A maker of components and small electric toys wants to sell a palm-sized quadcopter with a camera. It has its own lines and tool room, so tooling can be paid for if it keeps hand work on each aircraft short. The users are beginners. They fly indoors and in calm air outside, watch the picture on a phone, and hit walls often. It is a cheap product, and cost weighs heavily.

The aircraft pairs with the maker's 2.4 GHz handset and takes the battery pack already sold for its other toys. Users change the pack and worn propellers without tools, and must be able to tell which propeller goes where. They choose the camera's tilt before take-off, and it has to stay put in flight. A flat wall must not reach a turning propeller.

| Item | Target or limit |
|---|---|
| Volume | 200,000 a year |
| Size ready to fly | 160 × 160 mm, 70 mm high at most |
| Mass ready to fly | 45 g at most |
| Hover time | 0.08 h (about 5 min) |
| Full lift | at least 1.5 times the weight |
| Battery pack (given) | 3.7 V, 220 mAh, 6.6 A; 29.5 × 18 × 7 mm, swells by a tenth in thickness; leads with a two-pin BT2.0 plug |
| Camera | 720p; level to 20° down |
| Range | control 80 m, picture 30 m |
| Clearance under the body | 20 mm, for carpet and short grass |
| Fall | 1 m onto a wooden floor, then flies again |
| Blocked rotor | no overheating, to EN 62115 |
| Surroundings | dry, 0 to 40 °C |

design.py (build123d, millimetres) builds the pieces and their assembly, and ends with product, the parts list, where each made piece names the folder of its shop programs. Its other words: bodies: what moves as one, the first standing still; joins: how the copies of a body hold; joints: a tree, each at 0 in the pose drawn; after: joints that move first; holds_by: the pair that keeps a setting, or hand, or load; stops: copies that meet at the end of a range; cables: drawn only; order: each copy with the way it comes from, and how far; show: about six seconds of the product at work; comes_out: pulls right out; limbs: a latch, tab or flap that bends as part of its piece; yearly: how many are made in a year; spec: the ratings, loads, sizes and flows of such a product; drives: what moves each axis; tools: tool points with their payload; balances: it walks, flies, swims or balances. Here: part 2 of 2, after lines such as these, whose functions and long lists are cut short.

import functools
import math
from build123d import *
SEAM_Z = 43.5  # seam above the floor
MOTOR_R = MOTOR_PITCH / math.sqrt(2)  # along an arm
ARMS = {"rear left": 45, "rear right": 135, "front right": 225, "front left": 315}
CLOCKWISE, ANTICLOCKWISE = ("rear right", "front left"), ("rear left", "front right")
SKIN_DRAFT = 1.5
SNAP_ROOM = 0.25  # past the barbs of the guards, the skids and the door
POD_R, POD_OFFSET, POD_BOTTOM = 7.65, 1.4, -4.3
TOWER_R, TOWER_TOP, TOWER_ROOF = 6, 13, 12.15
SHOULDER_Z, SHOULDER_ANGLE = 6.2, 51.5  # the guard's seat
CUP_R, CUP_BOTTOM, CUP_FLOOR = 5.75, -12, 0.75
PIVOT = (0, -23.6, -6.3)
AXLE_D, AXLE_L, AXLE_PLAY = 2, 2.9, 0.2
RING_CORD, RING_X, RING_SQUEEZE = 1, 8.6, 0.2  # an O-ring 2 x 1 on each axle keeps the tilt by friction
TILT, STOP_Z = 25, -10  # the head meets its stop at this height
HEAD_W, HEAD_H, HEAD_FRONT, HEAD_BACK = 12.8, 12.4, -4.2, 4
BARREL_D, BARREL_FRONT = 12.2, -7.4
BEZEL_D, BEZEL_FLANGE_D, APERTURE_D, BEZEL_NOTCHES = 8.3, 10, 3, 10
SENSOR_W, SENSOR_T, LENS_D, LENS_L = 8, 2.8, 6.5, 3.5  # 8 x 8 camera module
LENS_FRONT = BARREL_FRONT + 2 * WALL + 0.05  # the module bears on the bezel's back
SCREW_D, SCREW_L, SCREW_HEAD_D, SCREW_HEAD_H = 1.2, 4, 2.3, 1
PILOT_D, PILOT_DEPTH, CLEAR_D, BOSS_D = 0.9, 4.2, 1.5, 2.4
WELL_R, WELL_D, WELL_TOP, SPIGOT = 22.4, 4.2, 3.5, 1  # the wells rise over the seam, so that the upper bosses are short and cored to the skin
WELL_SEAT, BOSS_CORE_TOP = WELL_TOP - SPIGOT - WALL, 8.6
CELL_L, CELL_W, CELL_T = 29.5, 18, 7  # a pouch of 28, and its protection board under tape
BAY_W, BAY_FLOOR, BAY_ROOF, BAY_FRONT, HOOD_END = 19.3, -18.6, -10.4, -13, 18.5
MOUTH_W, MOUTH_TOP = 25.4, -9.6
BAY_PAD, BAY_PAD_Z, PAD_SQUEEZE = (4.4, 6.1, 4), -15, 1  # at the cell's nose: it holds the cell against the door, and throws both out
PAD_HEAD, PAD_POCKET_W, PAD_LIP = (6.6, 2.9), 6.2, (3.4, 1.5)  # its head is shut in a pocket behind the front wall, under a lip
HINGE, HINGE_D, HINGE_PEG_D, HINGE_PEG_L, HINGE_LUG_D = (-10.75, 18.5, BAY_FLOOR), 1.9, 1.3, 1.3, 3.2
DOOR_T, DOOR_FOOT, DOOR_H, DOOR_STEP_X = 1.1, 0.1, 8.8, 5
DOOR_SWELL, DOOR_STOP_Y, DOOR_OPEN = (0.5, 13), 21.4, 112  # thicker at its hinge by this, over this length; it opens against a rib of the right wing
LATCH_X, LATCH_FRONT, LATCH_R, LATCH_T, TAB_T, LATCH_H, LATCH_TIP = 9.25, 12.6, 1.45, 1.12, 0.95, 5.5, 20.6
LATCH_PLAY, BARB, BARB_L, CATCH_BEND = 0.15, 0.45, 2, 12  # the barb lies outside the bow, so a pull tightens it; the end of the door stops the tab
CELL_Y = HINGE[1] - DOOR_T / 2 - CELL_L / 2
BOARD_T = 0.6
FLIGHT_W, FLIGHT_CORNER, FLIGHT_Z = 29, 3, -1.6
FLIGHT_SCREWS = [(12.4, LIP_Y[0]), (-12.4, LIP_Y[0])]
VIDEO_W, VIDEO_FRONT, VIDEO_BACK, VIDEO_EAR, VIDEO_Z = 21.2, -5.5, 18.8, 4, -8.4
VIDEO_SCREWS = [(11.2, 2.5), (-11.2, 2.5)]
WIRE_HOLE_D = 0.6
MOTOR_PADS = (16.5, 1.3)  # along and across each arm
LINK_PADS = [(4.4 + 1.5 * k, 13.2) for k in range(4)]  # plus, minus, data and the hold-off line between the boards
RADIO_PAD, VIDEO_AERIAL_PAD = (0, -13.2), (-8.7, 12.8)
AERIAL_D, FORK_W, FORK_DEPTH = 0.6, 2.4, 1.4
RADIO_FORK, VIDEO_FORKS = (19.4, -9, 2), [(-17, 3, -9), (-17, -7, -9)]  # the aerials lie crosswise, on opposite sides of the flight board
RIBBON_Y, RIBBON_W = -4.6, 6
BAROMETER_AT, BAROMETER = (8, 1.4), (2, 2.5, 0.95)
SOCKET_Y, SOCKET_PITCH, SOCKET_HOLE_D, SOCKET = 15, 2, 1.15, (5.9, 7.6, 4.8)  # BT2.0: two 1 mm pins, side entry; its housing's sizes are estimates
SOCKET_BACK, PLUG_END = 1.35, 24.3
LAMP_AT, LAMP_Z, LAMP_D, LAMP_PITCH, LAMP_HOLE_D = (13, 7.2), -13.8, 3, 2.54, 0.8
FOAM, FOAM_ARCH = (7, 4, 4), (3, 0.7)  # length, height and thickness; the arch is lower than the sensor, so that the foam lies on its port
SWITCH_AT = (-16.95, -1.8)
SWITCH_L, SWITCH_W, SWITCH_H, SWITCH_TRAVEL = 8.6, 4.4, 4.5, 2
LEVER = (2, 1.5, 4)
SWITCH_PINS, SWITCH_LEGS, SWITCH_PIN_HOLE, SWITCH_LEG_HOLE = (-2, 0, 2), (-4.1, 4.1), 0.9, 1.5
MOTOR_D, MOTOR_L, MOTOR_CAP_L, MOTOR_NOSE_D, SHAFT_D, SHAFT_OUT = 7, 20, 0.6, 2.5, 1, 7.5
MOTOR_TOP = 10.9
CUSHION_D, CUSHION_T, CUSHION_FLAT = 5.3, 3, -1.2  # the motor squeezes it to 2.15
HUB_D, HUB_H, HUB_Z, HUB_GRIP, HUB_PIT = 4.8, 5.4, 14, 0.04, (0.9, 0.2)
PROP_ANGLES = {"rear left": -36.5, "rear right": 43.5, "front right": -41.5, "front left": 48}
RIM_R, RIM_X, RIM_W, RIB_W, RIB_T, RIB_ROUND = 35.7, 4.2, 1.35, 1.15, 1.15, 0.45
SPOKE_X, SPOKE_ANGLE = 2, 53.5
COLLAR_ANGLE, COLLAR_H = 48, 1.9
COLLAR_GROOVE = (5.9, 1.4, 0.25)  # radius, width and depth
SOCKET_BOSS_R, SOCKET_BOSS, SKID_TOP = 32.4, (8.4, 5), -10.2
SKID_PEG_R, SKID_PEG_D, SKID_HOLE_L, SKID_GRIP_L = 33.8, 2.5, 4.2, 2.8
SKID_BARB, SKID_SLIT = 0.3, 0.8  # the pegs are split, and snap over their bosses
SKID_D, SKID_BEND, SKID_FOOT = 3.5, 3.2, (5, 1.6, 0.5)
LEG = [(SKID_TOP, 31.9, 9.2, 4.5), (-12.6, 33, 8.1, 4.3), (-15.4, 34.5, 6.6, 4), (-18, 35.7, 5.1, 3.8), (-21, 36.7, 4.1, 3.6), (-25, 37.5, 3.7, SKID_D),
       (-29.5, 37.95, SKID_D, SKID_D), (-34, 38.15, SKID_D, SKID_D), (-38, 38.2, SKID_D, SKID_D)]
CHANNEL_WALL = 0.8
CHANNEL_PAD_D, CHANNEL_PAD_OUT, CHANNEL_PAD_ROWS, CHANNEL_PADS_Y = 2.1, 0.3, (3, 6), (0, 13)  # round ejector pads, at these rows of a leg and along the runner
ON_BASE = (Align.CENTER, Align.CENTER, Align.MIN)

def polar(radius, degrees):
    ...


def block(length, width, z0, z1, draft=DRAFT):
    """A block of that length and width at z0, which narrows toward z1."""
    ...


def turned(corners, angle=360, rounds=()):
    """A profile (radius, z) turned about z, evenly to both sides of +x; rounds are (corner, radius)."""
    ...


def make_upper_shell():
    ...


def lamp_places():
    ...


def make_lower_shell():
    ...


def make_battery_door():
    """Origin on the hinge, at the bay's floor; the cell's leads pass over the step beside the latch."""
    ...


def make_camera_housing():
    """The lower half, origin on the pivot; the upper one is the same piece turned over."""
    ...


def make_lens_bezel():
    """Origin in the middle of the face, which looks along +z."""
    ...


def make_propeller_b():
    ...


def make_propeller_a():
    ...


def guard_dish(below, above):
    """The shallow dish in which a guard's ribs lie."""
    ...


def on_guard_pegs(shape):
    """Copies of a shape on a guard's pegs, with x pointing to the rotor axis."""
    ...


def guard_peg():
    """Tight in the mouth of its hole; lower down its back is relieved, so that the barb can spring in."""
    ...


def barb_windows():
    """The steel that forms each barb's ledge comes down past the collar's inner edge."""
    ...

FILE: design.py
@functools.cache
def make_guard():
    """Origin on the rotor axis, at the seam."""
    reach = 2 * RIM_R
    with BuildPart() as ribs:
        with BuildSketch() as plan:
            with Locations((RIM_X, 0)):
                Circle(RIM_R + RIM_W / 2)
            tip = SPOKE_X - RIB_W / 2 / math.sin(math.radians(SPOKE_ANGLE))
            x, y = polar(reach, SPOKE_ANGLE)
            Polygon((tip, 0), (tip + x, -y), (tip + x, y), align=None, mode=Mode.INTERSECT)
            fillet(plan.vertices().group_by(Axis.X)[1], 1)
            with BuildSketch(mode=Mode.PRIVATE) as windows:
                with Locations((RIM_X, 0)):
                    Circle(RIM_R - RIM_W / 2)
                tip = 2 * SPOKE_X - tip
                Polygon((tip, 0), (tip + x, -y), (tip + x, y), align=None, mode=Mode.INTERSECT)
                Rectangle(2 * reach, RIB_W, mode=Mode.SUBTRACT)
                fillet(windows.vertices().group_by(Axis.X)[-1], 2.4)
                fillet(windows.vertices().sort_by(Axis.Y)[0], 1.3)
                fillet(windows.vertices().sort_by(Axis.Y)[-1], 1.3)
            add(windows.sketch, mode=Mode.SUBTRACT)
            with Locations((POD_OFFSET, 0)):
                Circle(POD_R - 1, mode=Mode.SUBTRACT)
        extrude(amount=TOWER_TOP)
        add(guard_dish(RIB_T / 2, RIB_T / 2), mode=Mode.INTERSECT)
        faces = ribs.faces().sort_by(SortBy.AREA)[-2:]
        fillet([e for f in faces for e in f.edges() if e.length > RIB_W + 0.2 or e.center().X > POD_R + 2], RIB_ROUND)
    top = SHOULDER_Z + COLLAR_H
    with BuildPart() as guard:
        with Locations((POD_OFFSET, 0)):
            add(turned([(0, SHOULDER_Z), (POD_R - 0.1, SHOULDER_Z), (POD_R - 0.1, top), (0, top)], rounds=[(2, 0.5)]))
        add(turned([(TOWER_R + 0.12, SHOULDER_Z), (reach, SHOULDER_Z), (reach, top), (TOWER_R + 0.12, top)], 2 * COLLAR_ANGLE + 4), mode=Mode.INTERSECT)
        add(ribs.part)
        radius, width, depth = COLLAR_GROOVE
        with Locations((POD_OFFSET, 0)):
            add(turned([(radius, top - depth), (radius + width, top + depth), (radius - width, top + depth)], 3 * COLLAR_ANGLE, [(0, 1.2)]), mode=Mode.SUBTRACT)
        add(on_guard_pegs(guard_peg()))
        add(barb_windows(), mode=Mode.SUBTRACT)
    return guard.part


def skid_path(x):
    """Centre line of the bend and half the runner."""
    z, reach = LEG[-1][0], LEG[-1][1] / math.sqrt(2)
    with BuildLine(Plane.YZ.offset(x)) as path:
        RadiusArc((reach, z), (reach - SKID_BEND, z - SKID_BEND), SKID_BEND)
        Line((reach - SKID_BEND, z - SKID_BEND), (0, z - SKID_BEND))
    return path.wire()


def channel_section(middle, z, width):
    """Plan of the round-bottomed channel in a leg of that width; it opens toward the middle of the aircraft."""
    r, mouth = width / 2 - CHANNEL_WALL, 9
    with BuildSketch(Plane.XY.offset(z)) as section:
        with BuildLine():
            arc = CenterArc((middle, middle), r, -90, 180)
            Polyline(arc @ 1, arc @ 1 + (-mouth, 0.15), arc @ 0 + (-mouth, -0.15), arc @ 0)
        make_face()
    return section.sketch


def split_peg():
    """A skid's peg: its two halves spring in the hole, and their barbs come out over the boss."""
    r, out = SKID_PEG_D / 2 + 0.04, SKID_TOP + SKID_HOLE_L + SNAP_ROOM
    with BuildPart() as peg:
        for z, barb in ((SKID_TOP - 0.3, 0), (out, 0), (out + 0.03, SKID_BARB), (out + 0.35, SKID_BARB), (out + 1.25, -0.2)):
            with BuildSketch(Plane.XY.offset(z)):
                Ellipse(r + min(barb, 0), r + barb)
        loft(ruled=True)
        add(block(2 * SKID_PEG_D, SKID_SLIT, out + 2, SKID_TOP + 1.2), mode=Mode.SUBTRACT)
    return peg.part


@functools.cache
def make_skid():
    """The left skid; the right one is the same piece turned round."""
    low, reach = LEG[-1][0], LEG[-1][1] / math.sqrt(2)
    runner_z, path = low - SKID_BEND, skid_path(reach)
    middles = [(along + (length - width) / 3) / math.sqrt(2) for z, along, length, width in LEG]
    with BuildPart() as channel:
        loft([channel_section(middle, min(z, SKID_TOP - 1), width) for middle, (z, along, length, width) in zip(middles, LEG)])
        sweep(channel_section(reach, low, SKID_D), path)
        corner = reach - SKID_BEND + SKID_BEND / math.sqrt(2), low - SKID_BEND / math.sqrt(2)
        pads = [*((middles[k], middles[k], LEG[k][0]) for k in CHANNEL_PAD_ROWS), (reach, *corner), *((reach, y, runner_z) for y in CHANNEL_PADS_Y)]
        for x, y, z in pads:
            with BuildSketch(Plane.YZ.offset(x - CHANNEL_PAD_OUT)):
                with Locations((y, z)):
                    Circle(CHANNEL_PAD_D / 2)
            extrude(amount=SKID_D, taper=-SKIN_DRAFT, mode=Mode.SUBTRACT)
    with BuildPart() as skid:
        for z, along, length, width in LEG:
            with BuildSketch(Plane.XY.offset(z)):
                with Locations(polar(along, 45)):
                    Ellipse(length / 2, width / 2, rotation=45)
        loft()
        with BuildSketch(Plane.XY.offset(low)):
            with Locations(Pos(reach, reach) * Rot(0, 0, 180)):
                Circle(SKID_D / 2)
        sweep(path=path)
        with BuildSketch(Plane.XY.offset(-SEAM_Z)):
            with Locations((reach, reach - SKID_BEND - SKID_FOOT[0] / 2)):
                SlotOverall(*SKID_FOOT[:2], rotation=90)
        extrude(amount=SKID_FOOT[2] + 0.5)
        add(channel.part, mode=Mode.SUBTRACT)
        with Locations(polar(SKID_PEG_R, 45)):
            add(split_peg())
        mirror(about=Plane.XZ)
    return skid.part


# ---------------------------------------------------------------- boards and pads


def motor_pads(arm):
    """Plus and minus pad of one motor."""
    return [tuple(Vector(MOTOR_PADS[0], side * MOTOR_PADS[1]).rotate(Axis.Z, ARMS[arm]))[:2] for side in (1, -1)]


def lamp_pads(x, y):
    """Anode and cathode of one lamp."""
    return [(x, y + side * math.copysign(LAMP_PITCH / 2, y)) for side in (-1, 1)]


def flight_outline():
    h, c = FLIGHT_W / 2, FLIGHT_CORNER
    tail, side = SOCKET[0] / 2 + 0.2, SWITCH_L / 2 + 1.6
    tail_end, side_end = SOCKET_Y + 5, SWITCH_AT[0] - 1.9
    return [(h, h - c), (h - c, h), (tail + 1, h), (tail, h + 1), (tail, tail_end), (-tail, tail_end), (-tail, h + 1), (-tail - 1, h), (c - h, h), (-h, h - c),
            (-h, SWITCH_AT[1] + side + 1), (-h - 1, SWITCH_AT[1] + side), (side_end, SWITCH_AT[1] + side), (side_end, SWITCH_AT[1] - side), (-h - 1, SWITCH_AT[1] - side),
            (-h, SWITCH_AT[1] - side - 1), (-h, c - h), (c - h, -h), (h - c, -h), (h, c - h)]


def video_outline():
    h, (x, y), ear = VIDEO_W / 2, VIDEO_SCREWS[0], VIDEO_EAR / 2
    left = [(h, VIDEO_FRONT), (h, y - ear - 1), (h + 1, y - ear), (x + ear, y - ear), (x + ear, y + ear), (h + 1, y + ear), (h, y + ear + 1), (h, VIDEO_BACK)]
    (x, y), ear = HINGE[:2], CLEAR_D / 2 + 1  # this ear holds the door's upper peg
    hinge = [(x + ear + 1.4, VIDEO_BACK), (x + ear, y + ear), (x - ear, y + ear), (x - ear, y - ear), (-h, y - 2 * ear)]
    return left + hinge + [(-u, v) for u, v in reversed(left[:-1])]


def bare_board(outline, holes):
    with BuildPart() as board:
        with BuildSketch():
            Polygon(*outline, align=None)
            for diameter, places in holes:
                with Locations(*places):
                    Circle(diameter / 2, mode=Mode.SUBTRACT)
        extrude(amount=BOARD_T)
    return board.part


def make_flight_board():
    wires = [*(p for arm in ARMS for p in motor_pads(arm)), *LINK_PADS, RADIO_PAD]
    lamps = [p for place in lamp_places() for p in lamp_pads(*place)]
    x, y = SWITCH_AT
    return bare_board(flight_outline(), [(CLEAR_D, FLIGHT_SCREWS), (WIRE_HOLE_D, wires), (LAMP_HOLE_D, lamps), (SOCKET_HOLE_D, [(s * SOCKET_PITCH / 2, SOCKET_Y) for s in (1, -1)]),
                                         (SWITCH_PIN_HOLE, [(x, y + v) for v in SWITCH_PINS]), (SWITCH_LEG_HOLE, [(x, y + v) for v in SWITCH_LEGS])])


def make_video_board():
    return bare_board(video_outline(), [(CLEAR_D, [*VIDEO_SCREWS, HINGE[:2]]), (WIRE_HOLE_D, [*LINK_PADS, VIDEO_AERIAL_PAD])])


def make_bay_pad():
    with BuildPart() as pad:
        with BuildSketch() as outline:
            Rectangle(*BAY_PAD[:2])
            with Locations((0, (PAD_HEAD[1] - BAY_PAD[1]) / 2)):
                Rectangle(*PAD_HEAD)
            fillet(outline.vertices(), 0.4)
        extrude(amount=BAY_PAD[2])
    return pad.part


def make_barometer_foam():
    """An arch of bare open-cell foam. It stands on its edge over the sensor, and only its two feet are glued."""
    length, height, thickness = FOAM
    with BuildPart() as foam:
        with BuildSketch() as outline:
            Rectangle(length, height, align=(Align.CENTER, Align.MIN))
            fillet(outline.vertices().group_by(Axis.Y)[-1], 1)
            RectangleRounded(FOAM_ARCH[0], 2 * FOAM_ARCH[1], 0.5, mode=Mode.SUBTRACT)
        extrude(amount=thickness)
    return foam.part


def make_motor_cushion():
    with BuildPart() as cushion:
        with BuildSketch():
            Circle(CUSHION_D / 2)
            with Locations((CUSHION_FLAT, 0)):  # the flat lies against the inner stop
                Rectangle(CUSHION_D, CUSHION_D, align=(Align.MAX, Align.CENTER), mode=Mode.SUBTRACT)
        extrude(amount=CUSHION_T)
    return cushion.part


# ---------------------------------------------------------------- bought parts


def make_motor_can():
    with BuildPart() as can:
        add(turned([(0, MOTOR_CAP_L - MOTOR_L), (MOTOR_D / 2, MOTOR_CAP_L - MOTOR_L), (MOTOR_D / 2, 0), (0, 0)], rounds=[(2, 0.4)]))
        Cylinder(MOTOR_NOSE_D / 2, 0.5, align=ON_BASE)  # front bush
        with Locations((0, 0, 0.5)):
            Hole(SHAFT_D / 2 + 0.03, MOTOR_L - 2.2)
        add(make_motor_end_cap(), mode=Mode.SUBTRACT)
    return can.part


def make_motor_end_cap():
    with BuildPart() as cap:
        with Locations((0, 0, -MOTOR_L)):
            Cylinder(MOTOR_D / 2 - 0.1, MOTOR_CAP_L, align=ON_BASE)
            Cylinder(MOTOR_D / 2 - 0.3, MOTOR_CAP_L + 1.2, align=ON_BASE)  # plugs the can
        chamfer(cap.edges().group_by(Axis.Z)[0], 0.15)
    return cap.part


def make_motor_shaft():
    with BuildPart() as shaft:
        with Locations((0, 0, 3 - MOTOR_L)):
            Cylinder(SHAFT_D / 2, SHAFT_OUT + MOTOR_L - 3, align=ON_BASE)
        chamfer(shaft.edges().group_by(Axis.Z)[-1], 0.1)
    return shaft.part


def make_camera_module():
    """Origin on the front of the lens holder, which looks along +z."""
    with BuildPart() as module:
        with Locations((0, 0, -LENS_L - SENSOR_T)):
            Box(SENSOR_W, SENSOR_W, SENSOR_T, align=ON_BASE)
        with Locations((0, 0, -LENS_L)):
            Cylinder(LENS_D / 2, LENS_L, align=ON_BASE)
    return module.part


def make_camera_lens():
    with BuildPart() as lens:
        Cylinder(APERTURE_D / 2 - 0.15, 0.7, align=ON_BASE)
        fillet(lens.edges().group_by(Axis.Z)[-1], 0.6)
    return lens.part


def make_battery():
    with BuildPart() as cell:
        Box(CELL_W, CELL_L, CELL_T, align=ON_BASE)
        fillet(cell.edges().filter_by(Axis.Y), 1.8)
        fillet(cell.faces().filter_by(Axis.Y).edges(), 0.6)
    return cell.part


def make_battery_socket():
    """Origin between the pins, on the board's underside."""
    width, length, height = SOCKET
    with BuildPart() as socket:
        with Locations((0, -SOCKET_BACK)):
            Box(width, length, height, align=(Align.CENTER, Align.MIN, Align.MAX))
        with Locations((0, SOCKET_BACK, -height / 2)):
            Box(width - 1, length, height - 1.2, align=(Align.CENTER, Align.MIN, Align.CENTER), mode=Mode.SUBTRACT)
        with Locations((0, length / 2, -height)):  # keyway
            Box(1.4, length, 1.3, align=(Align.CENTER, Align.MIN, Align.CENTER), mode=Mode.SUBTRACT)
        with GridLocations(SOCKET_PITCH, 1, 2, 1):
            Cylinder(0.5, BOARD_T + 1, align=ON_BASE)
    return socket.part


def make_battery_plug():
    """Origin as the socket's."""
    width, length, height = SOCKET
    mouth = length - SOCKET_BACK
    with BuildPart() as plug:
        with Locations((0, SOCKET_BACK, -height / 2)):
            Box(width - 1.2, mouth - SOCKET_BACK, height - 1.4, align=(Align.CENTER, Align.MIN, Align.CENTER))
        with Locations((0, mouth, -height / 2)):
            Box(width - 0.2, PLUG_END - SOCKET_Y - mouth, height - 0.6, align=(Align.CENTER, Align.MIN, Align.CENTER))
        with Locations((0, length / 2 + 0.2, 0.2 - height)):  # key
            Box(1.2, mouth - length / 2, 0.7, align=(Align.CENTER, Align.MIN, Align.MIN))
    return plug.part


def make_switch_body():
    """Origin on the board; the lever points to -y and slides along x."""
    with BuildPart() as body:
        Box(SWITCH_L, SWITCH_H, SWITCH_W, align=ON_BASE)
        with Locations((0, -SWITCH_H / 2, SWITCH_W / 2)):
            Box(LEVER[0] + SWITCH_TRAVEL + 0.04, 2, LEVER[1] + 0.2, mode=Mode.SUBTRACT)
        with Locations(*[(x, 0, -1.2) for x in SWITCH_PINS]):
            Box(0.6, 0.4, 4)
        with Locations(*[(x, 0, -1) for x in SWITCH_LEGS]):
            Box(0.3, 1.1, 4)
    return body.part


def make_switch_lever():
    with BuildPart() as lever:
        with Locations((-SWITCH_TRAVEL / 2, 0.95 - SWITCH_H / 2, SWITCH_W / 2)):
            Box(LEVER[0], LEVER[2] + 0.95, LEVER[1], align=(Align.CENTER, Align.MAX, Align.CENTER))
    return lever.part


def make_barometer():
    with BuildPart() as chip:
        Box(*BAROMETER, align=ON_BASE)
    return chip.part


def make_lamp():
    with BuildPart() as lamp:
        add(turned([(0, 0), (1.9, 0), (1.9, 1), (LAMP_D / 2, 1), (LAMP_D / 2, 5.16), (0, 5.16)], rounds=[(4, 1.45)]))
        with GridLocations(LAMP_PITCH, 1, 2, 1):  # the legs are cropped 1 mm over the board
            Box(0.5, 0.5, FLIGHT_Z + BOARD_T + 1 - LAMP_Z, align=(Align.CENTER, Align.CENTER, Align.MAX))
    return lamp.part


def make_friction_ring():
    with BuildPart() as ring:
        Torus((AXLE_D + RING_CORD) / 2, RING_CORD / 2)
    return ring.part


def make_screw():
    with BuildPart() as screw:
        r, head = SCREW_D / 2, SCREW_HEAD_D / 2
        add(turned([(0, -SCREW_L), (0.1, -SCREW_L), (r, 0.8 * SCREW_D - SCREW_L), (r, 0), (head, 0), (head, SCREW_HEAD_H), (0, SCREW_HEAD_H)], rounds=[(5, 0.5)]))
        with Locations((0, 0, SCREW_HEAD_H)):
            with PolarLocations(0, 2, angular_range=180):  # cross recess
                Box(1.3, 0.3, 1.2, mode=Mode.SUBTRACT)
    return screw.part


# ---------------------------------------------------------------- assembly

BODY = Pos(0, 0, SEAM_Z)
PODS = {arm: BODY * Rot(0, 0, angle) * Pos(MOTOR_R, 0) for arm, angle in ARMS.items()}
HEAD = BODY * Pos(*PIVOT)
FORWARD = Rot(90, 0, 0)
FLIGHT_TOP, VIDEO_TOP = FLIGHT_Z + BOARD_T, VIDEO_Z + BOARD_T
SWITCH_PLACE = BODY * Pos(*SWITCH_AT, FLIGHT_TOP) * Rot(0, 0, -90)


def propeller_place(arm):
    return Pos(PODS[arm].position) * Pos(0, 0, HUB_Z) * Rot(0, 0, PROP_ANGLES[arm])

if __name__ == "__main__":
    can, end_cap, shaft, cushion, lamp, screw = make_motor_can(), make_motor_end_cap(), make_motor_shaft(), make_motor_cushion(), make_lamp(), make_screw()
    housing, ring = make_camera_housing(), make_friction_ring()
    assembly = Compound(children=[
        BODY * make_lower_shell(),  # Lower shell-1
        BODY * make_upper_shell(),  # Upper shell-1
        BODY * Pos(*HINGE) * make_battery_door(),  # Battery door-1
        *[pod * Pos(0, 0, CUP_BOTTOM + CUP_FLOOR) * cushion for pod in PODS.values()],  # Motor cushion
        *[pod * Pos(0, 0, MOTOR_TOP) * can for pod in PODS.values()],  # Motor can
        *[pod * Pos(0, 0, MOTOR_TOP) * end_cap for pod in PODS.values()],  # Motor end cap
        *[pod * Pos(0, 0, MOTOR_TOP) * shaft for pod in PODS.values()],  # Motor shaft
        *[propeller_place(arm) * make_propeller_a() for arm in CLOCKWISE],  # Propeller A
        *[propeller_place(arm) * make_propeller_b() for arm in ANTICLOCKWISE],  # Propeller B
        *[pod * make_guard() for pod in PODS.values()],  # Guard
        *[BODY * Rot(0, 0, angle) * make_skid() for angle in (0, 180)],  # Skid
        *[HEAD * Rot(0, angle, 0) * housing for angle in (0, 180)],  # Camera housing
        *[HEAD * Pos(side * RING_X, 0) * Rot(0, 90, 0) * ring for side in (1, -1)],  # Friction ring
        HEAD * Pos(0, BARREL_FRONT) * FORWARD * make_lens_bezel(),  # Lens bezel-1
        HEAD * Pos(0, LENS_FRONT) * FORWARD * make_camera_module(),  # Camera module-1
        HEAD * Pos(0, LENS_FRONT) * FORWARD * make_camera_lens(),  # Camera lens-1
        BODY * Pos(0, 0, FLIGHT_Z) * make_flight_board(),  # Flight board-1
        SWITCH_PLACE * make_switch_body(),  # Switch body-1
        SWITCH_PLACE * make_switch_lever(),  # Switch lever-1
        BODY * Pos(*BAROMETER_AT, FLIGHT_TOP) * make_barometer(),  # Barometer-1
        BODY * Pos(*BAROMETER_AT, FLIGHT_TOP) * Rot(0, 0, 90) * Rot(90, 0, 0) * Pos(0, 0, -FOAM[2] / 2) * make_barometer_foam(),  # Barometer foam-1
        BODY * Pos(0, SOCKET_Y, FLIGHT_Z) * make_battery_socket(),  # Battery socket-1
        BODY * Pos(0, SOCKET_Y, FLIGHT_Z) * make_battery_plug(),  # Battery plug-1
        BODY * Pos(0, CELL_Y, BAY_FLOOR) * make_battery(),  # Battery-1
        BODY * Pos(0, 0, VIDEO_Z) * make_video_board(),  # Video board-1
        BODY * Pos(0, CELL_Y - CELL_L / 2 + PAD_SQUEEZE - BAY_PAD[1] / 2, BAY_PAD_Z) * make_bay_pad(),  # Bay pad-1
        *[BODY * Pos(x, y, LAMP_Z) * Rot(180, 0, 90) * lamp for x, y in lamp_places()],  # Lamp
        *[BODY * Pos(x, y, VIDEO_TOP) * screw for x, y in VIDEO_SCREWS],  # Screw
        *[BODY * Pos(x, y, FLIGHT_TOP) * screw for x, y in FLIGHT_SCREWS],  # Screw
        *[BODY * Pos(*polar(WELL_R, angle), WELL_SEAT) * Rot(180, 0, 0) * screw for angle in ARMS.values()],  # Screw
    ])


def at(x, y, z):
    """A point of the airframe in the product's frame."""
    return [x, y, z + SEAM_Z]


def lead(diameter, colour, body, points, turn=0):
    """A wire through (point, direction) pairs of the airframe, turned about z."""
    turned_by = lambda v: list(Vector(v).rotate(Axis.Z, turn))
    return {"d": diameter, "finish": f"{colour} plastic", "through": [[body, at(*turned_by(p)), turned_by(Vector(way).normalized())] for p, way in points]}


UP, DOWN = (0, 0, 1), (0, 0, -1)


def motor_leads(arm):
    """From the end cap across the cushion, which grips them, up the duct, along the arm and round the screw boss to the board's corner."""
    colours = ("red", "blue") if arm in CLOCKWISE else ("white", "black")
    cap = MOTOR_TOP - MOTOR_L
    return [lead(0.8, colour, "frame", [
        ((MOTOR_R, 1.4 * side, cap), (-1, 0, -0.6)), ((MOTOR_R - 2, 1.15 * side, cap - 0.6), (-1, -0.3 * side, 0)), ((MOTOR_R - 4.2, 0.55 * side, cap - 0.5), (-1, -0.05 * side, 0.25)),
        ((MOTOR_R - 8.2, 0.6 * side, -5.2), (-1, 0, 1.5)), ((SKID_PEG_R - 1, 1.6 * side, -1), (-1, 0.25 * side, 0.3)), ((WELL_R, 3 * side, 2), (-1, 0, 0.1)),
        ((MOTOR_PADS[0] + 2.6, 2.3 * side, 1.9), (-1, -0.4 * side, -0.2)), ((MOTOR_PADS[0], MOTOR_PADS[1] * side, FLIGHT_TOP), DOWN)], ARMS[arm]) for side, colour in zip((1, -1), colours)]


def link_lead(colour, x, y):
    """Folded between the boards, and long enough to turn the flight board aside from the screws under it."""
    high, low = FLIGHT_Z - 1.5, VIDEO_TOP + 1.7
    return lead(0.5, colour, "frame", [((x, y, FLIGHT_Z), DOWN), ((x, y - 1.5, high), (0, -1, 0)), ((x, 0, high), (0, -1, 0)), ((x, (low - high) / 2, (high + low) / 2), DOWN),
                                       ((x, 0, low), (0, 1, 0)), ((x, y - 1.7, low), (0, 1, 0)), ((x, y, VIDEO_TOP), DOWN)])


def battery_lead(colour, side):
    """AWG 24: out over the door's step, in a loop behind the left wing, and up into the plug."""
    x, z, y, apart = (DOOR_STEP_X + LATCH_X) / 2 + 0.7 * side, BAY_FLOOR + LATCH_H + 0.75, PLUG_END - 1.2, 0.7 * side
    return lead(1.3, colour, "battery", [
        ((x, CELL_Y + CELL_L / 2, z), (0, 1, 0)), ((x, HINGE[1] + 0.8, z), (0, 1, 0)), ((10.6, y - apart, z - 2.4), (1, 0, -1)), ((15, y - 1.8 - apart, z - 5.6), (1, -0.4, 0)),
        ((18.6 + apart / 2, y - 2 - apart, z - 1.5), (0, 0.3, 1)), ((15, y + 0.7, MOUTH_TOP + apart), (-1, 0.1, 0)), ((5 + side, y - 1, MOUTH_TOP - 0.4 + apart), (-1, 0, 0)),
        ((side * SOCKET_PITCH / 2, y, FLIGHT_Z - SOCKET[2] + 0.3), UP)])


def aerials():
    """Quarter-wave wires: the radio's across the front of the crown, the video link's lengthwise in the right flank of the belly."""
    (x, y, z), (rear, front) = RADIO_FORK, VIDEO_FORKS
    radio = [((*RADIO_PAD, FLIGHT_TOP), UP), ((6, RADIO_PAD[1] + 1.5, 7), (1, 0.2, 0)), ((x - 1.5, y, z), (1, 0, 0)), ((x + 1.5, y, z), (1, 0, 0))]
    video = [((*VIDEO_AERIAL_PAD, VIDEO_TOP), UP), ((VIDEO_AERIAL_PAD[0] - 3, VIDEO_AERIAL_PAD[1] - 1, VIDEO_TOP + 2), (-1, -0.4, -0.1)), ((rear[0], rear[1] + 2, rear[2]), (0, -1, 0)),
             ((front[0], front[1] - 2, front[2]), (0, -1, 0))]
    return [lead(AERIAL_D, "grey", "frame", points) for points in (radio, video)]


def numbered(name, count=4):
    return [f"{name}-{k + 1}" for k in range(count)]


BLACK = "#28282b plastic"
MOTOR = "brushed coreless drone motor 720 with plastic end cap, shaft 1 x 7.5, 3.7 V 1.4 A, 48000 rpm"  # in pairs: red and blue leads turn clockwise, black and white anticlockwise
SWITCH = "slide switch SPDT, 8.6 x 4.4, 2 mm travel, lever 4, right angle"
CAMERA = "camera module OV2640, 8 x 8, 720p, 24-way ribbon"
CELL = "lithium polymer pouch cell 701828, 3.7 V, 220 mAh, 30C, with protection board, thermistor and BT2.0 plug"
PROPELLERS = {"rear left": "Propeller B-1", "rear right": "Propeller A-1", "front right": "Propeller B-2", "front left": "Propeller A-2"}
ROTORS = list(enumerate(ARMS, 1))
LATCH_ROOT = (LATCH_X + LATCH_R, LATCH_FRONT + LATCH_T / 2, BAY_FLOOR + LATCH_H / 2)
LATCH_LEG = [[LATCH_ROOT[0] - HINGE[0], LATCH_FRONT - 0.1 - HINGE[1], -0.5], [MOUTH_W / 2 + BARB + 0.5 - HINGE[0], LATCH_TIP + 0.5 - HINGE[1], LATCH_H + 0.5]]


def spin(turns):
    """All four rotors, so many turns on, each in its own sense."""
    return {f"{arm} rotor": 360 * turns for arm in ARMS}


product = {
    "name": "Mini camera quadcopter",
    "yearly": 200000,
    "pieces": {
        "Lower shell": {"folder": "lower_shell", "material": "PP", "finish": BLACK},
        "Upper shell": {"folder": "upper_shell", "material": "PP", "finish": BLACK},
        "Battery door": {"folder": "battery_door", "material": "PP", "finish": BLACK},
        "Camera housing": {"folder": "camera_housing", "material": "PP", "finish": BLACK},
        "Lens bezel": {"folder": "lens_bezel", "material": "PP", "finish": "#38383b plastic"},
        "Propeller A": {"folder": "propeller_a", "material": "PP", "finish": "#38383b plastic"},
        "Propeller B": {"folder": "propeller_b", "material": "PP", "finish": "#38383b plastic"},
        "Guard": {"folder": "guard", "material": "PP", "finish": BLACK},
        "Skid": {"folder": "skid", "material": "PP", "finish": BLACK},
        "Flight board": {"folder": "flight_board", "material": "FR4", "finish": "green"},
        "Video board": {"folder": "video_board", "material": "FR4", "finish": "blue"},
        "Motor cushion": {"folder": "motor_cushion", "material": "foam", "finish": "black foam"},
        "Bay pad": {"folder": "bay_pad", "material": "foam", "finish": "black foam"},
        "Barometer foam": {"folder": "barometer_foam", "material": "foam", "finish": "black foam"},
        "Motor can": {"bought": MOTOR, "material": "steel, nickel plated", "finish": "nickel", "grams": 3.24},
        "Motor end cap": {"bought": MOTOR, "material": "PA6", "finish": "#8fb45a plastic", "grams": 0.07},
        "Motor shaft": {"bought": MOTOR, "material": "stainless steel", "finish": "steel", "grams": 0.2},
        "Camera module": {"bought": CAMERA, "material": "plastic", "finish": "black plastic", "grams": 0.3},
        "Camera lens": {"bought": CAMERA, "material": "glass", "finish": "#d8ccd6 plastic", "grams": 0.01},
        "Switch body": {"bought": SWITCH, "material": "zinc steel", "finish": "zinc steel", "grams": 0.37},
        "Switch lever": {"bought": SWITCH, "material": "pom", "finish": "black plastic", "grams": 0.04},
        "Barometer": {"bought": "pressure sensor BMP280, 2 x 2.5, 3 V", "material": "steel", "finish": "steel", "grams": 0.01},
        "Battery socket": {"bought": "board socket BT2.0, two 1 mm pins, side entry, 9 A", "material": "PA6", "finish": "white plastic", "grams": 0.2},
        "Battery": {"bought": CELL, "material": "foil pouch, lithium polymer", "finish": "silver foil", "grams": 5.7},
        "Battery plug": {"bought": CELL, "material": "PA6", "finish": "white plastic", "grams": 0.2},
        "Lamp": {"bought": "LED 3 mm, water clear, 20 mA, long legs", "material": "epoxy", "finish": "clear", "grams": 0.1},
        "Friction ring": {"bought": f"ORING {AXLE_D}x{RING_CORD}"},
        "Screw": {"bought": f"TAPPING {SCREW_D}x{SCREW_L}"},
    },
    "bodies": {
        "frame": ["Lower shell-1", "Upper shell-1"],
        **{f"{arm} propeller": [f"Motor shaft-{k}", PROPELLERS[arm]] for k, arm in ROTORS},
        "camera": [*numbered("Camera housing", 2), *numbered("Friction ring", 2), "Lens bezel-1", "Camera module-1", "Camera lens-1"],
        "door": ["Battery door-1"],
        "battery": ["Battery-1", "Battery plug-1"],
        "switch": ["Switch lever-1"],
    },
    "joins": [
        ["Upper shell-1", "Lower shell-1", "snap"],
        *[[f"Motor can-{k}", "Lower shell-1", "press"] for k, arm in ROTORS],
        *[[PROPELLERS[arm], f"Motor shaft-{k}", "press"] for k, arm in ROTORS],
        *[[guard, "Upper shell-1", "snap"] for guard in numbered("Guard")],
        *[[skid, "Lower shell-1", "snap"] for skid in numbered("Skid", 2)],
        ["Camera housing-2", "Camera housing-1", "press"],
        *[[part, "Flight board-1", "solder"] for part in ("Switch body-1", "Battery socket-1", "Barometer-1", *numbered("Lamp"))],
        ["Barometer foam-1", "Flight board-1", "glue"],
    ],
    "joints": [
        *[{"name": f"{arm} rotor", "type": "hinge", "on": "frame", "moves": f"{arm} propeller", "at": list(propeller_place(arm).position), "axis": DOWN if arm in CLOCKWISE else UP} for arm in ARMS],
        {"name": "camera tilt", "type": "hinge", "on": "frame", "moves": "camera", "at": at(*PIVOT), "axis": [1, 0, 0], "range": [-1.5, TILT], "holds_by": ["Friction ring-1", "Upper shell-1"]},
        {"name": "door", "type": "hinge", "on": "frame", "moves": "door", "at": at(*HINGE), "axis": UP, "range": [0, DOOR_OPEN], "after": {"door catch": CATCH_BEND}, "holds_by": ["Battery door-1", "Lower shell-1"]},
        {"name": "battery", "type": "slide", "on": "frame", "moves": "battery", "at": at(0, CELL_Y, BAY_FLOOR), "axis": [0, 1, 0], "range": [0, 36], "comes_out": True, "after": {"door": DOOR_OPEN},
         "holds_by": ["Battery door-1", "Battery-1"]},
        {"name": "power", "type": "slide", "on": "frame", "moves": "switch", "at": at(*SWITCH_AT, FLIGHT_TOP + SWITCH_W / 2), "axis": [0, -1, 0], "range": [0, SWITCH_TRAVEL], "holds_by": ["Switch lever-1", "Switch body-1"]},
    ],
    "limbs": [{"name": "door catch", "of": "Battery door-1", "box": LATCH_LEG, "at": at(*LATCH_ROOT), "axis": UP, "range": [0, CATCH_BEND]}],
    "stops": [
        {"joint": "camera tilt", "at": -1.5, "between": ["Camera housing-2", "Upper shell-1"]},
        {"joint": "camera tilt", "at": TILT, "between": ["Camera housing-1", "Lower shell-1"]},
        {"joint": "door", "at": 0, "between": ["Battery door-1", "Lower shell-1"]},
        {"joint": "door", "at": DOOR_OPEN, "between": ["Battery door-1", "Lower shell-1"]},
        {"joint": "battery", "at": 0, "between": ["Battery-1", "Bay pad-1"]},
    ],
    # Direct drive, 0.73 mN m per ampere, of which friction takes 0.1 A. The propeller takes 0.9 mN m at 19,000 rpm and 1.35 A, and lifts 17 g; it hovers at 14,400 rpm and 0.8 A.
    # The peak is what the driver's current limit of 1.5 A gives, at 20,400 rpm on a full cell.
    "drives": [{"joint": f"{arm} rotor", "by": [f"Motor can-{k}", f"Motor shaft-{k}"], "rated": 0.0009, "peak": 0.001, "speed": 19000 * 6, "brake": False} for k, arm in ROTORS],
    "tools": [{"on": "Camera lens-1", "at": at(0, PIVOT[1] + BARREL_FRONT, PIVOT[2]), "payload_kg": 0}],
    "balances": True,
    # Rails and what hangs on them
    #   BAT    3.7 V from the cell (30C, 6.6 A), by its AWG 24 leads and the plug J1 (9 A): 2.2 A in hover, 4 x 1.5 + 0.35 = 6.35 A at most; the cell's own board cuts off a short or a deep discharge.
    #   VMOT   BAT behind the power transistor Q5, whose gate the slide switch SW1 pulls down. Off cuts motors and lamps.
    #   VSW    BAT behind the transistor Q7, on the same switch: 0.35 A for the electronics of both boards. It sags to 3 V in a climb.
    #   +3V0   regulator U5 on VSW, 60 mA: controller U1, gyro U2, barometer U3, radio U4 with its wire aerial. All four work down to 2.4 V.
    #   Motors VMOT to the low-side transistors Q1 to Q4 (5 A each) with freewheel diodes, by two 0.8 mm leads through each arm, soldered to the board. No brake, no encoder.
    #          The controller reads each motor's current on its own shunt, R16 to R19, holds it to 1.5 A, and stops all four when one is blocked for 0.3 s.
    #   Lamps  VMOT through a resistor each to the transistor Q6, 3 to 5 mA; they stand on their own legs.
    #   Video  VSW, ground, data and hold-off by four leads, 0.25 A at 3.7 V; the hold-off line pauses the Wi-Fi transmitter while a packet of the handset is due.
    #          A boost converter holds 3.7 V from 2 V up; regulators make 3.3 V from that, and 2.8 and 1.2 V for the camera's ribbon. A thermistor slows the frames from 60 C.
    "cables": [
        *[wire for arm in ARMS for wire in motor_leads(arm)],
        battery_lead("red", -1), battery_lead("black", 1),
        *[link_lead(colour, *pad) for pad, colour in zip(LINK_PADS, ("red", "black", "yellow", "green"))],
        {"d": 0.2, "finish": "orange plastic", "through": [  # the camera's ribbon, 6 wide
            ["camera", at(0, PIVOT[1] + LENS_FRONT + LENS_L + SENSOR_T, PIVOT[2]), [0, 1, 0]], ["camera", at(0, PIVOT[1] + HEAD_BACK + 0.5, PIVOT[2]), [0, 1, 0]],
            ["frame", at(0, BAY_FRONT, FLIGHT_Z - 1.5), [0, 1, 0]], ["frame", at(0, RIBBON_Y, VIDEO_TOP + 0.5), [0, 1, 0]]]},
        *aerials(),
    ],
    "order": [
        {"put": ["Lower shell-1"]},
        {"put": numbered("Motor cushion"), "from": UP, "travel": 16},
        {"put": ["Bay pad-1"], "from": UP, "travel": 20},
        {"put": ["Battery-1"], "from": [0, 1, 0], "travel": 40},
        {"put": ["Battery door-1"], "from": UP, "travel": 25},
        # All leads and aerials are soldered beforehand in a jig, from the boards' free undersides; the boards and motors then go in as one harness.
        {"put": ["Video board-1"], "from": UP, "travel": 16},
        {"put": ["Screw-1", "Screw-2"], "from": UP, "travel": 18},
        {"group": "optics", "steps": [{"put": ["Camera module-1", "Camera lens-1"]}, {"put": ["Lens bezel-1"], "from": [0, -1, 0], "travel": 5}]},
        {"group": "head", "steps": [
            {"put": ["Camera housing-1"]},
            {"put": ["@optics"], "from": UP, "travel": 12},
            {"put": ["Camera housing-2"], "from": UP, "travel": 10},
            {"put": ["Friction ring-1"], "from": [1, 0, 0], "travel": 4},
            {"put": ["Friction ring-2"], "from": [-1, 0, 0], "travel": 4}]},
        {"put": ["@head"], "from": UP, "travel": 18},  # its ribbon is plugged in before the flight board covers the socket
        {"group": "flight", "steps": [
            {"put": ["Flight board-1"]},
            {"put": ["Barometer-1"], "from": UP, "travel": 5},
            {"put": ["Switch body-1", "Switch lever-1"], "from": UP, "travel": 8},
            {"put": ["Battery socket-1"], "from": DOWN, "travel": 8},
            {"put": numbered("Lamp"), "from": DOWN, "travel": 8},
            {"put": ["Barometer foam-1"], "from": UP, "travel": 5}]},
        {"put": ["@flight"], "from": UP, "travel": 22},
        *[{"put": [f"Motor can-{k}", f"Motor end cap-{k}", f"Motor shaft-{k}"], "from": UP, "travel": 16} for k, arm in ROTORS],
        {"put": ["Screw-3", "Screw-4"], "from": UP, "travel": 12},
        {"put": ["Upper shell-1"], "from": UP, "travel": 25},
        {"put": numbered("Screw", 8)[4:], "from": DOWN, "travel": 28},
        {"put": ["Battery plug-1"], "from": [0, 1, 0], "travel": 12},
        *[{"put": [skid], "from": DOWN, "travel": 10} for skid in numbered("Skid", 2)],
        {"put": numbered("Guard"), "from": UP, "travel": 16},
        {"put": list(PROPELLERS.values()), "from": UP, "travel": 8},
    ],
    "show": [
        {"move": {"power": SWITCH_TRAVEL}, "seconds": 0.4},
        {"light": True, "seconds": 0.3},
        {"move": spin(2), "seconds": 1.2},
        {"move": {**spin(8), "camera tilt": TILT}, "seconds": 2, "steady": True},
        {"move": {**spin(14), "camera tilt": 0}, "seconds": 2, "steady": True},
    ],
    "spec": {"size": [145, 145, None], "grams": 34, "volts": 3.7, "run_hours": 0.08},
}
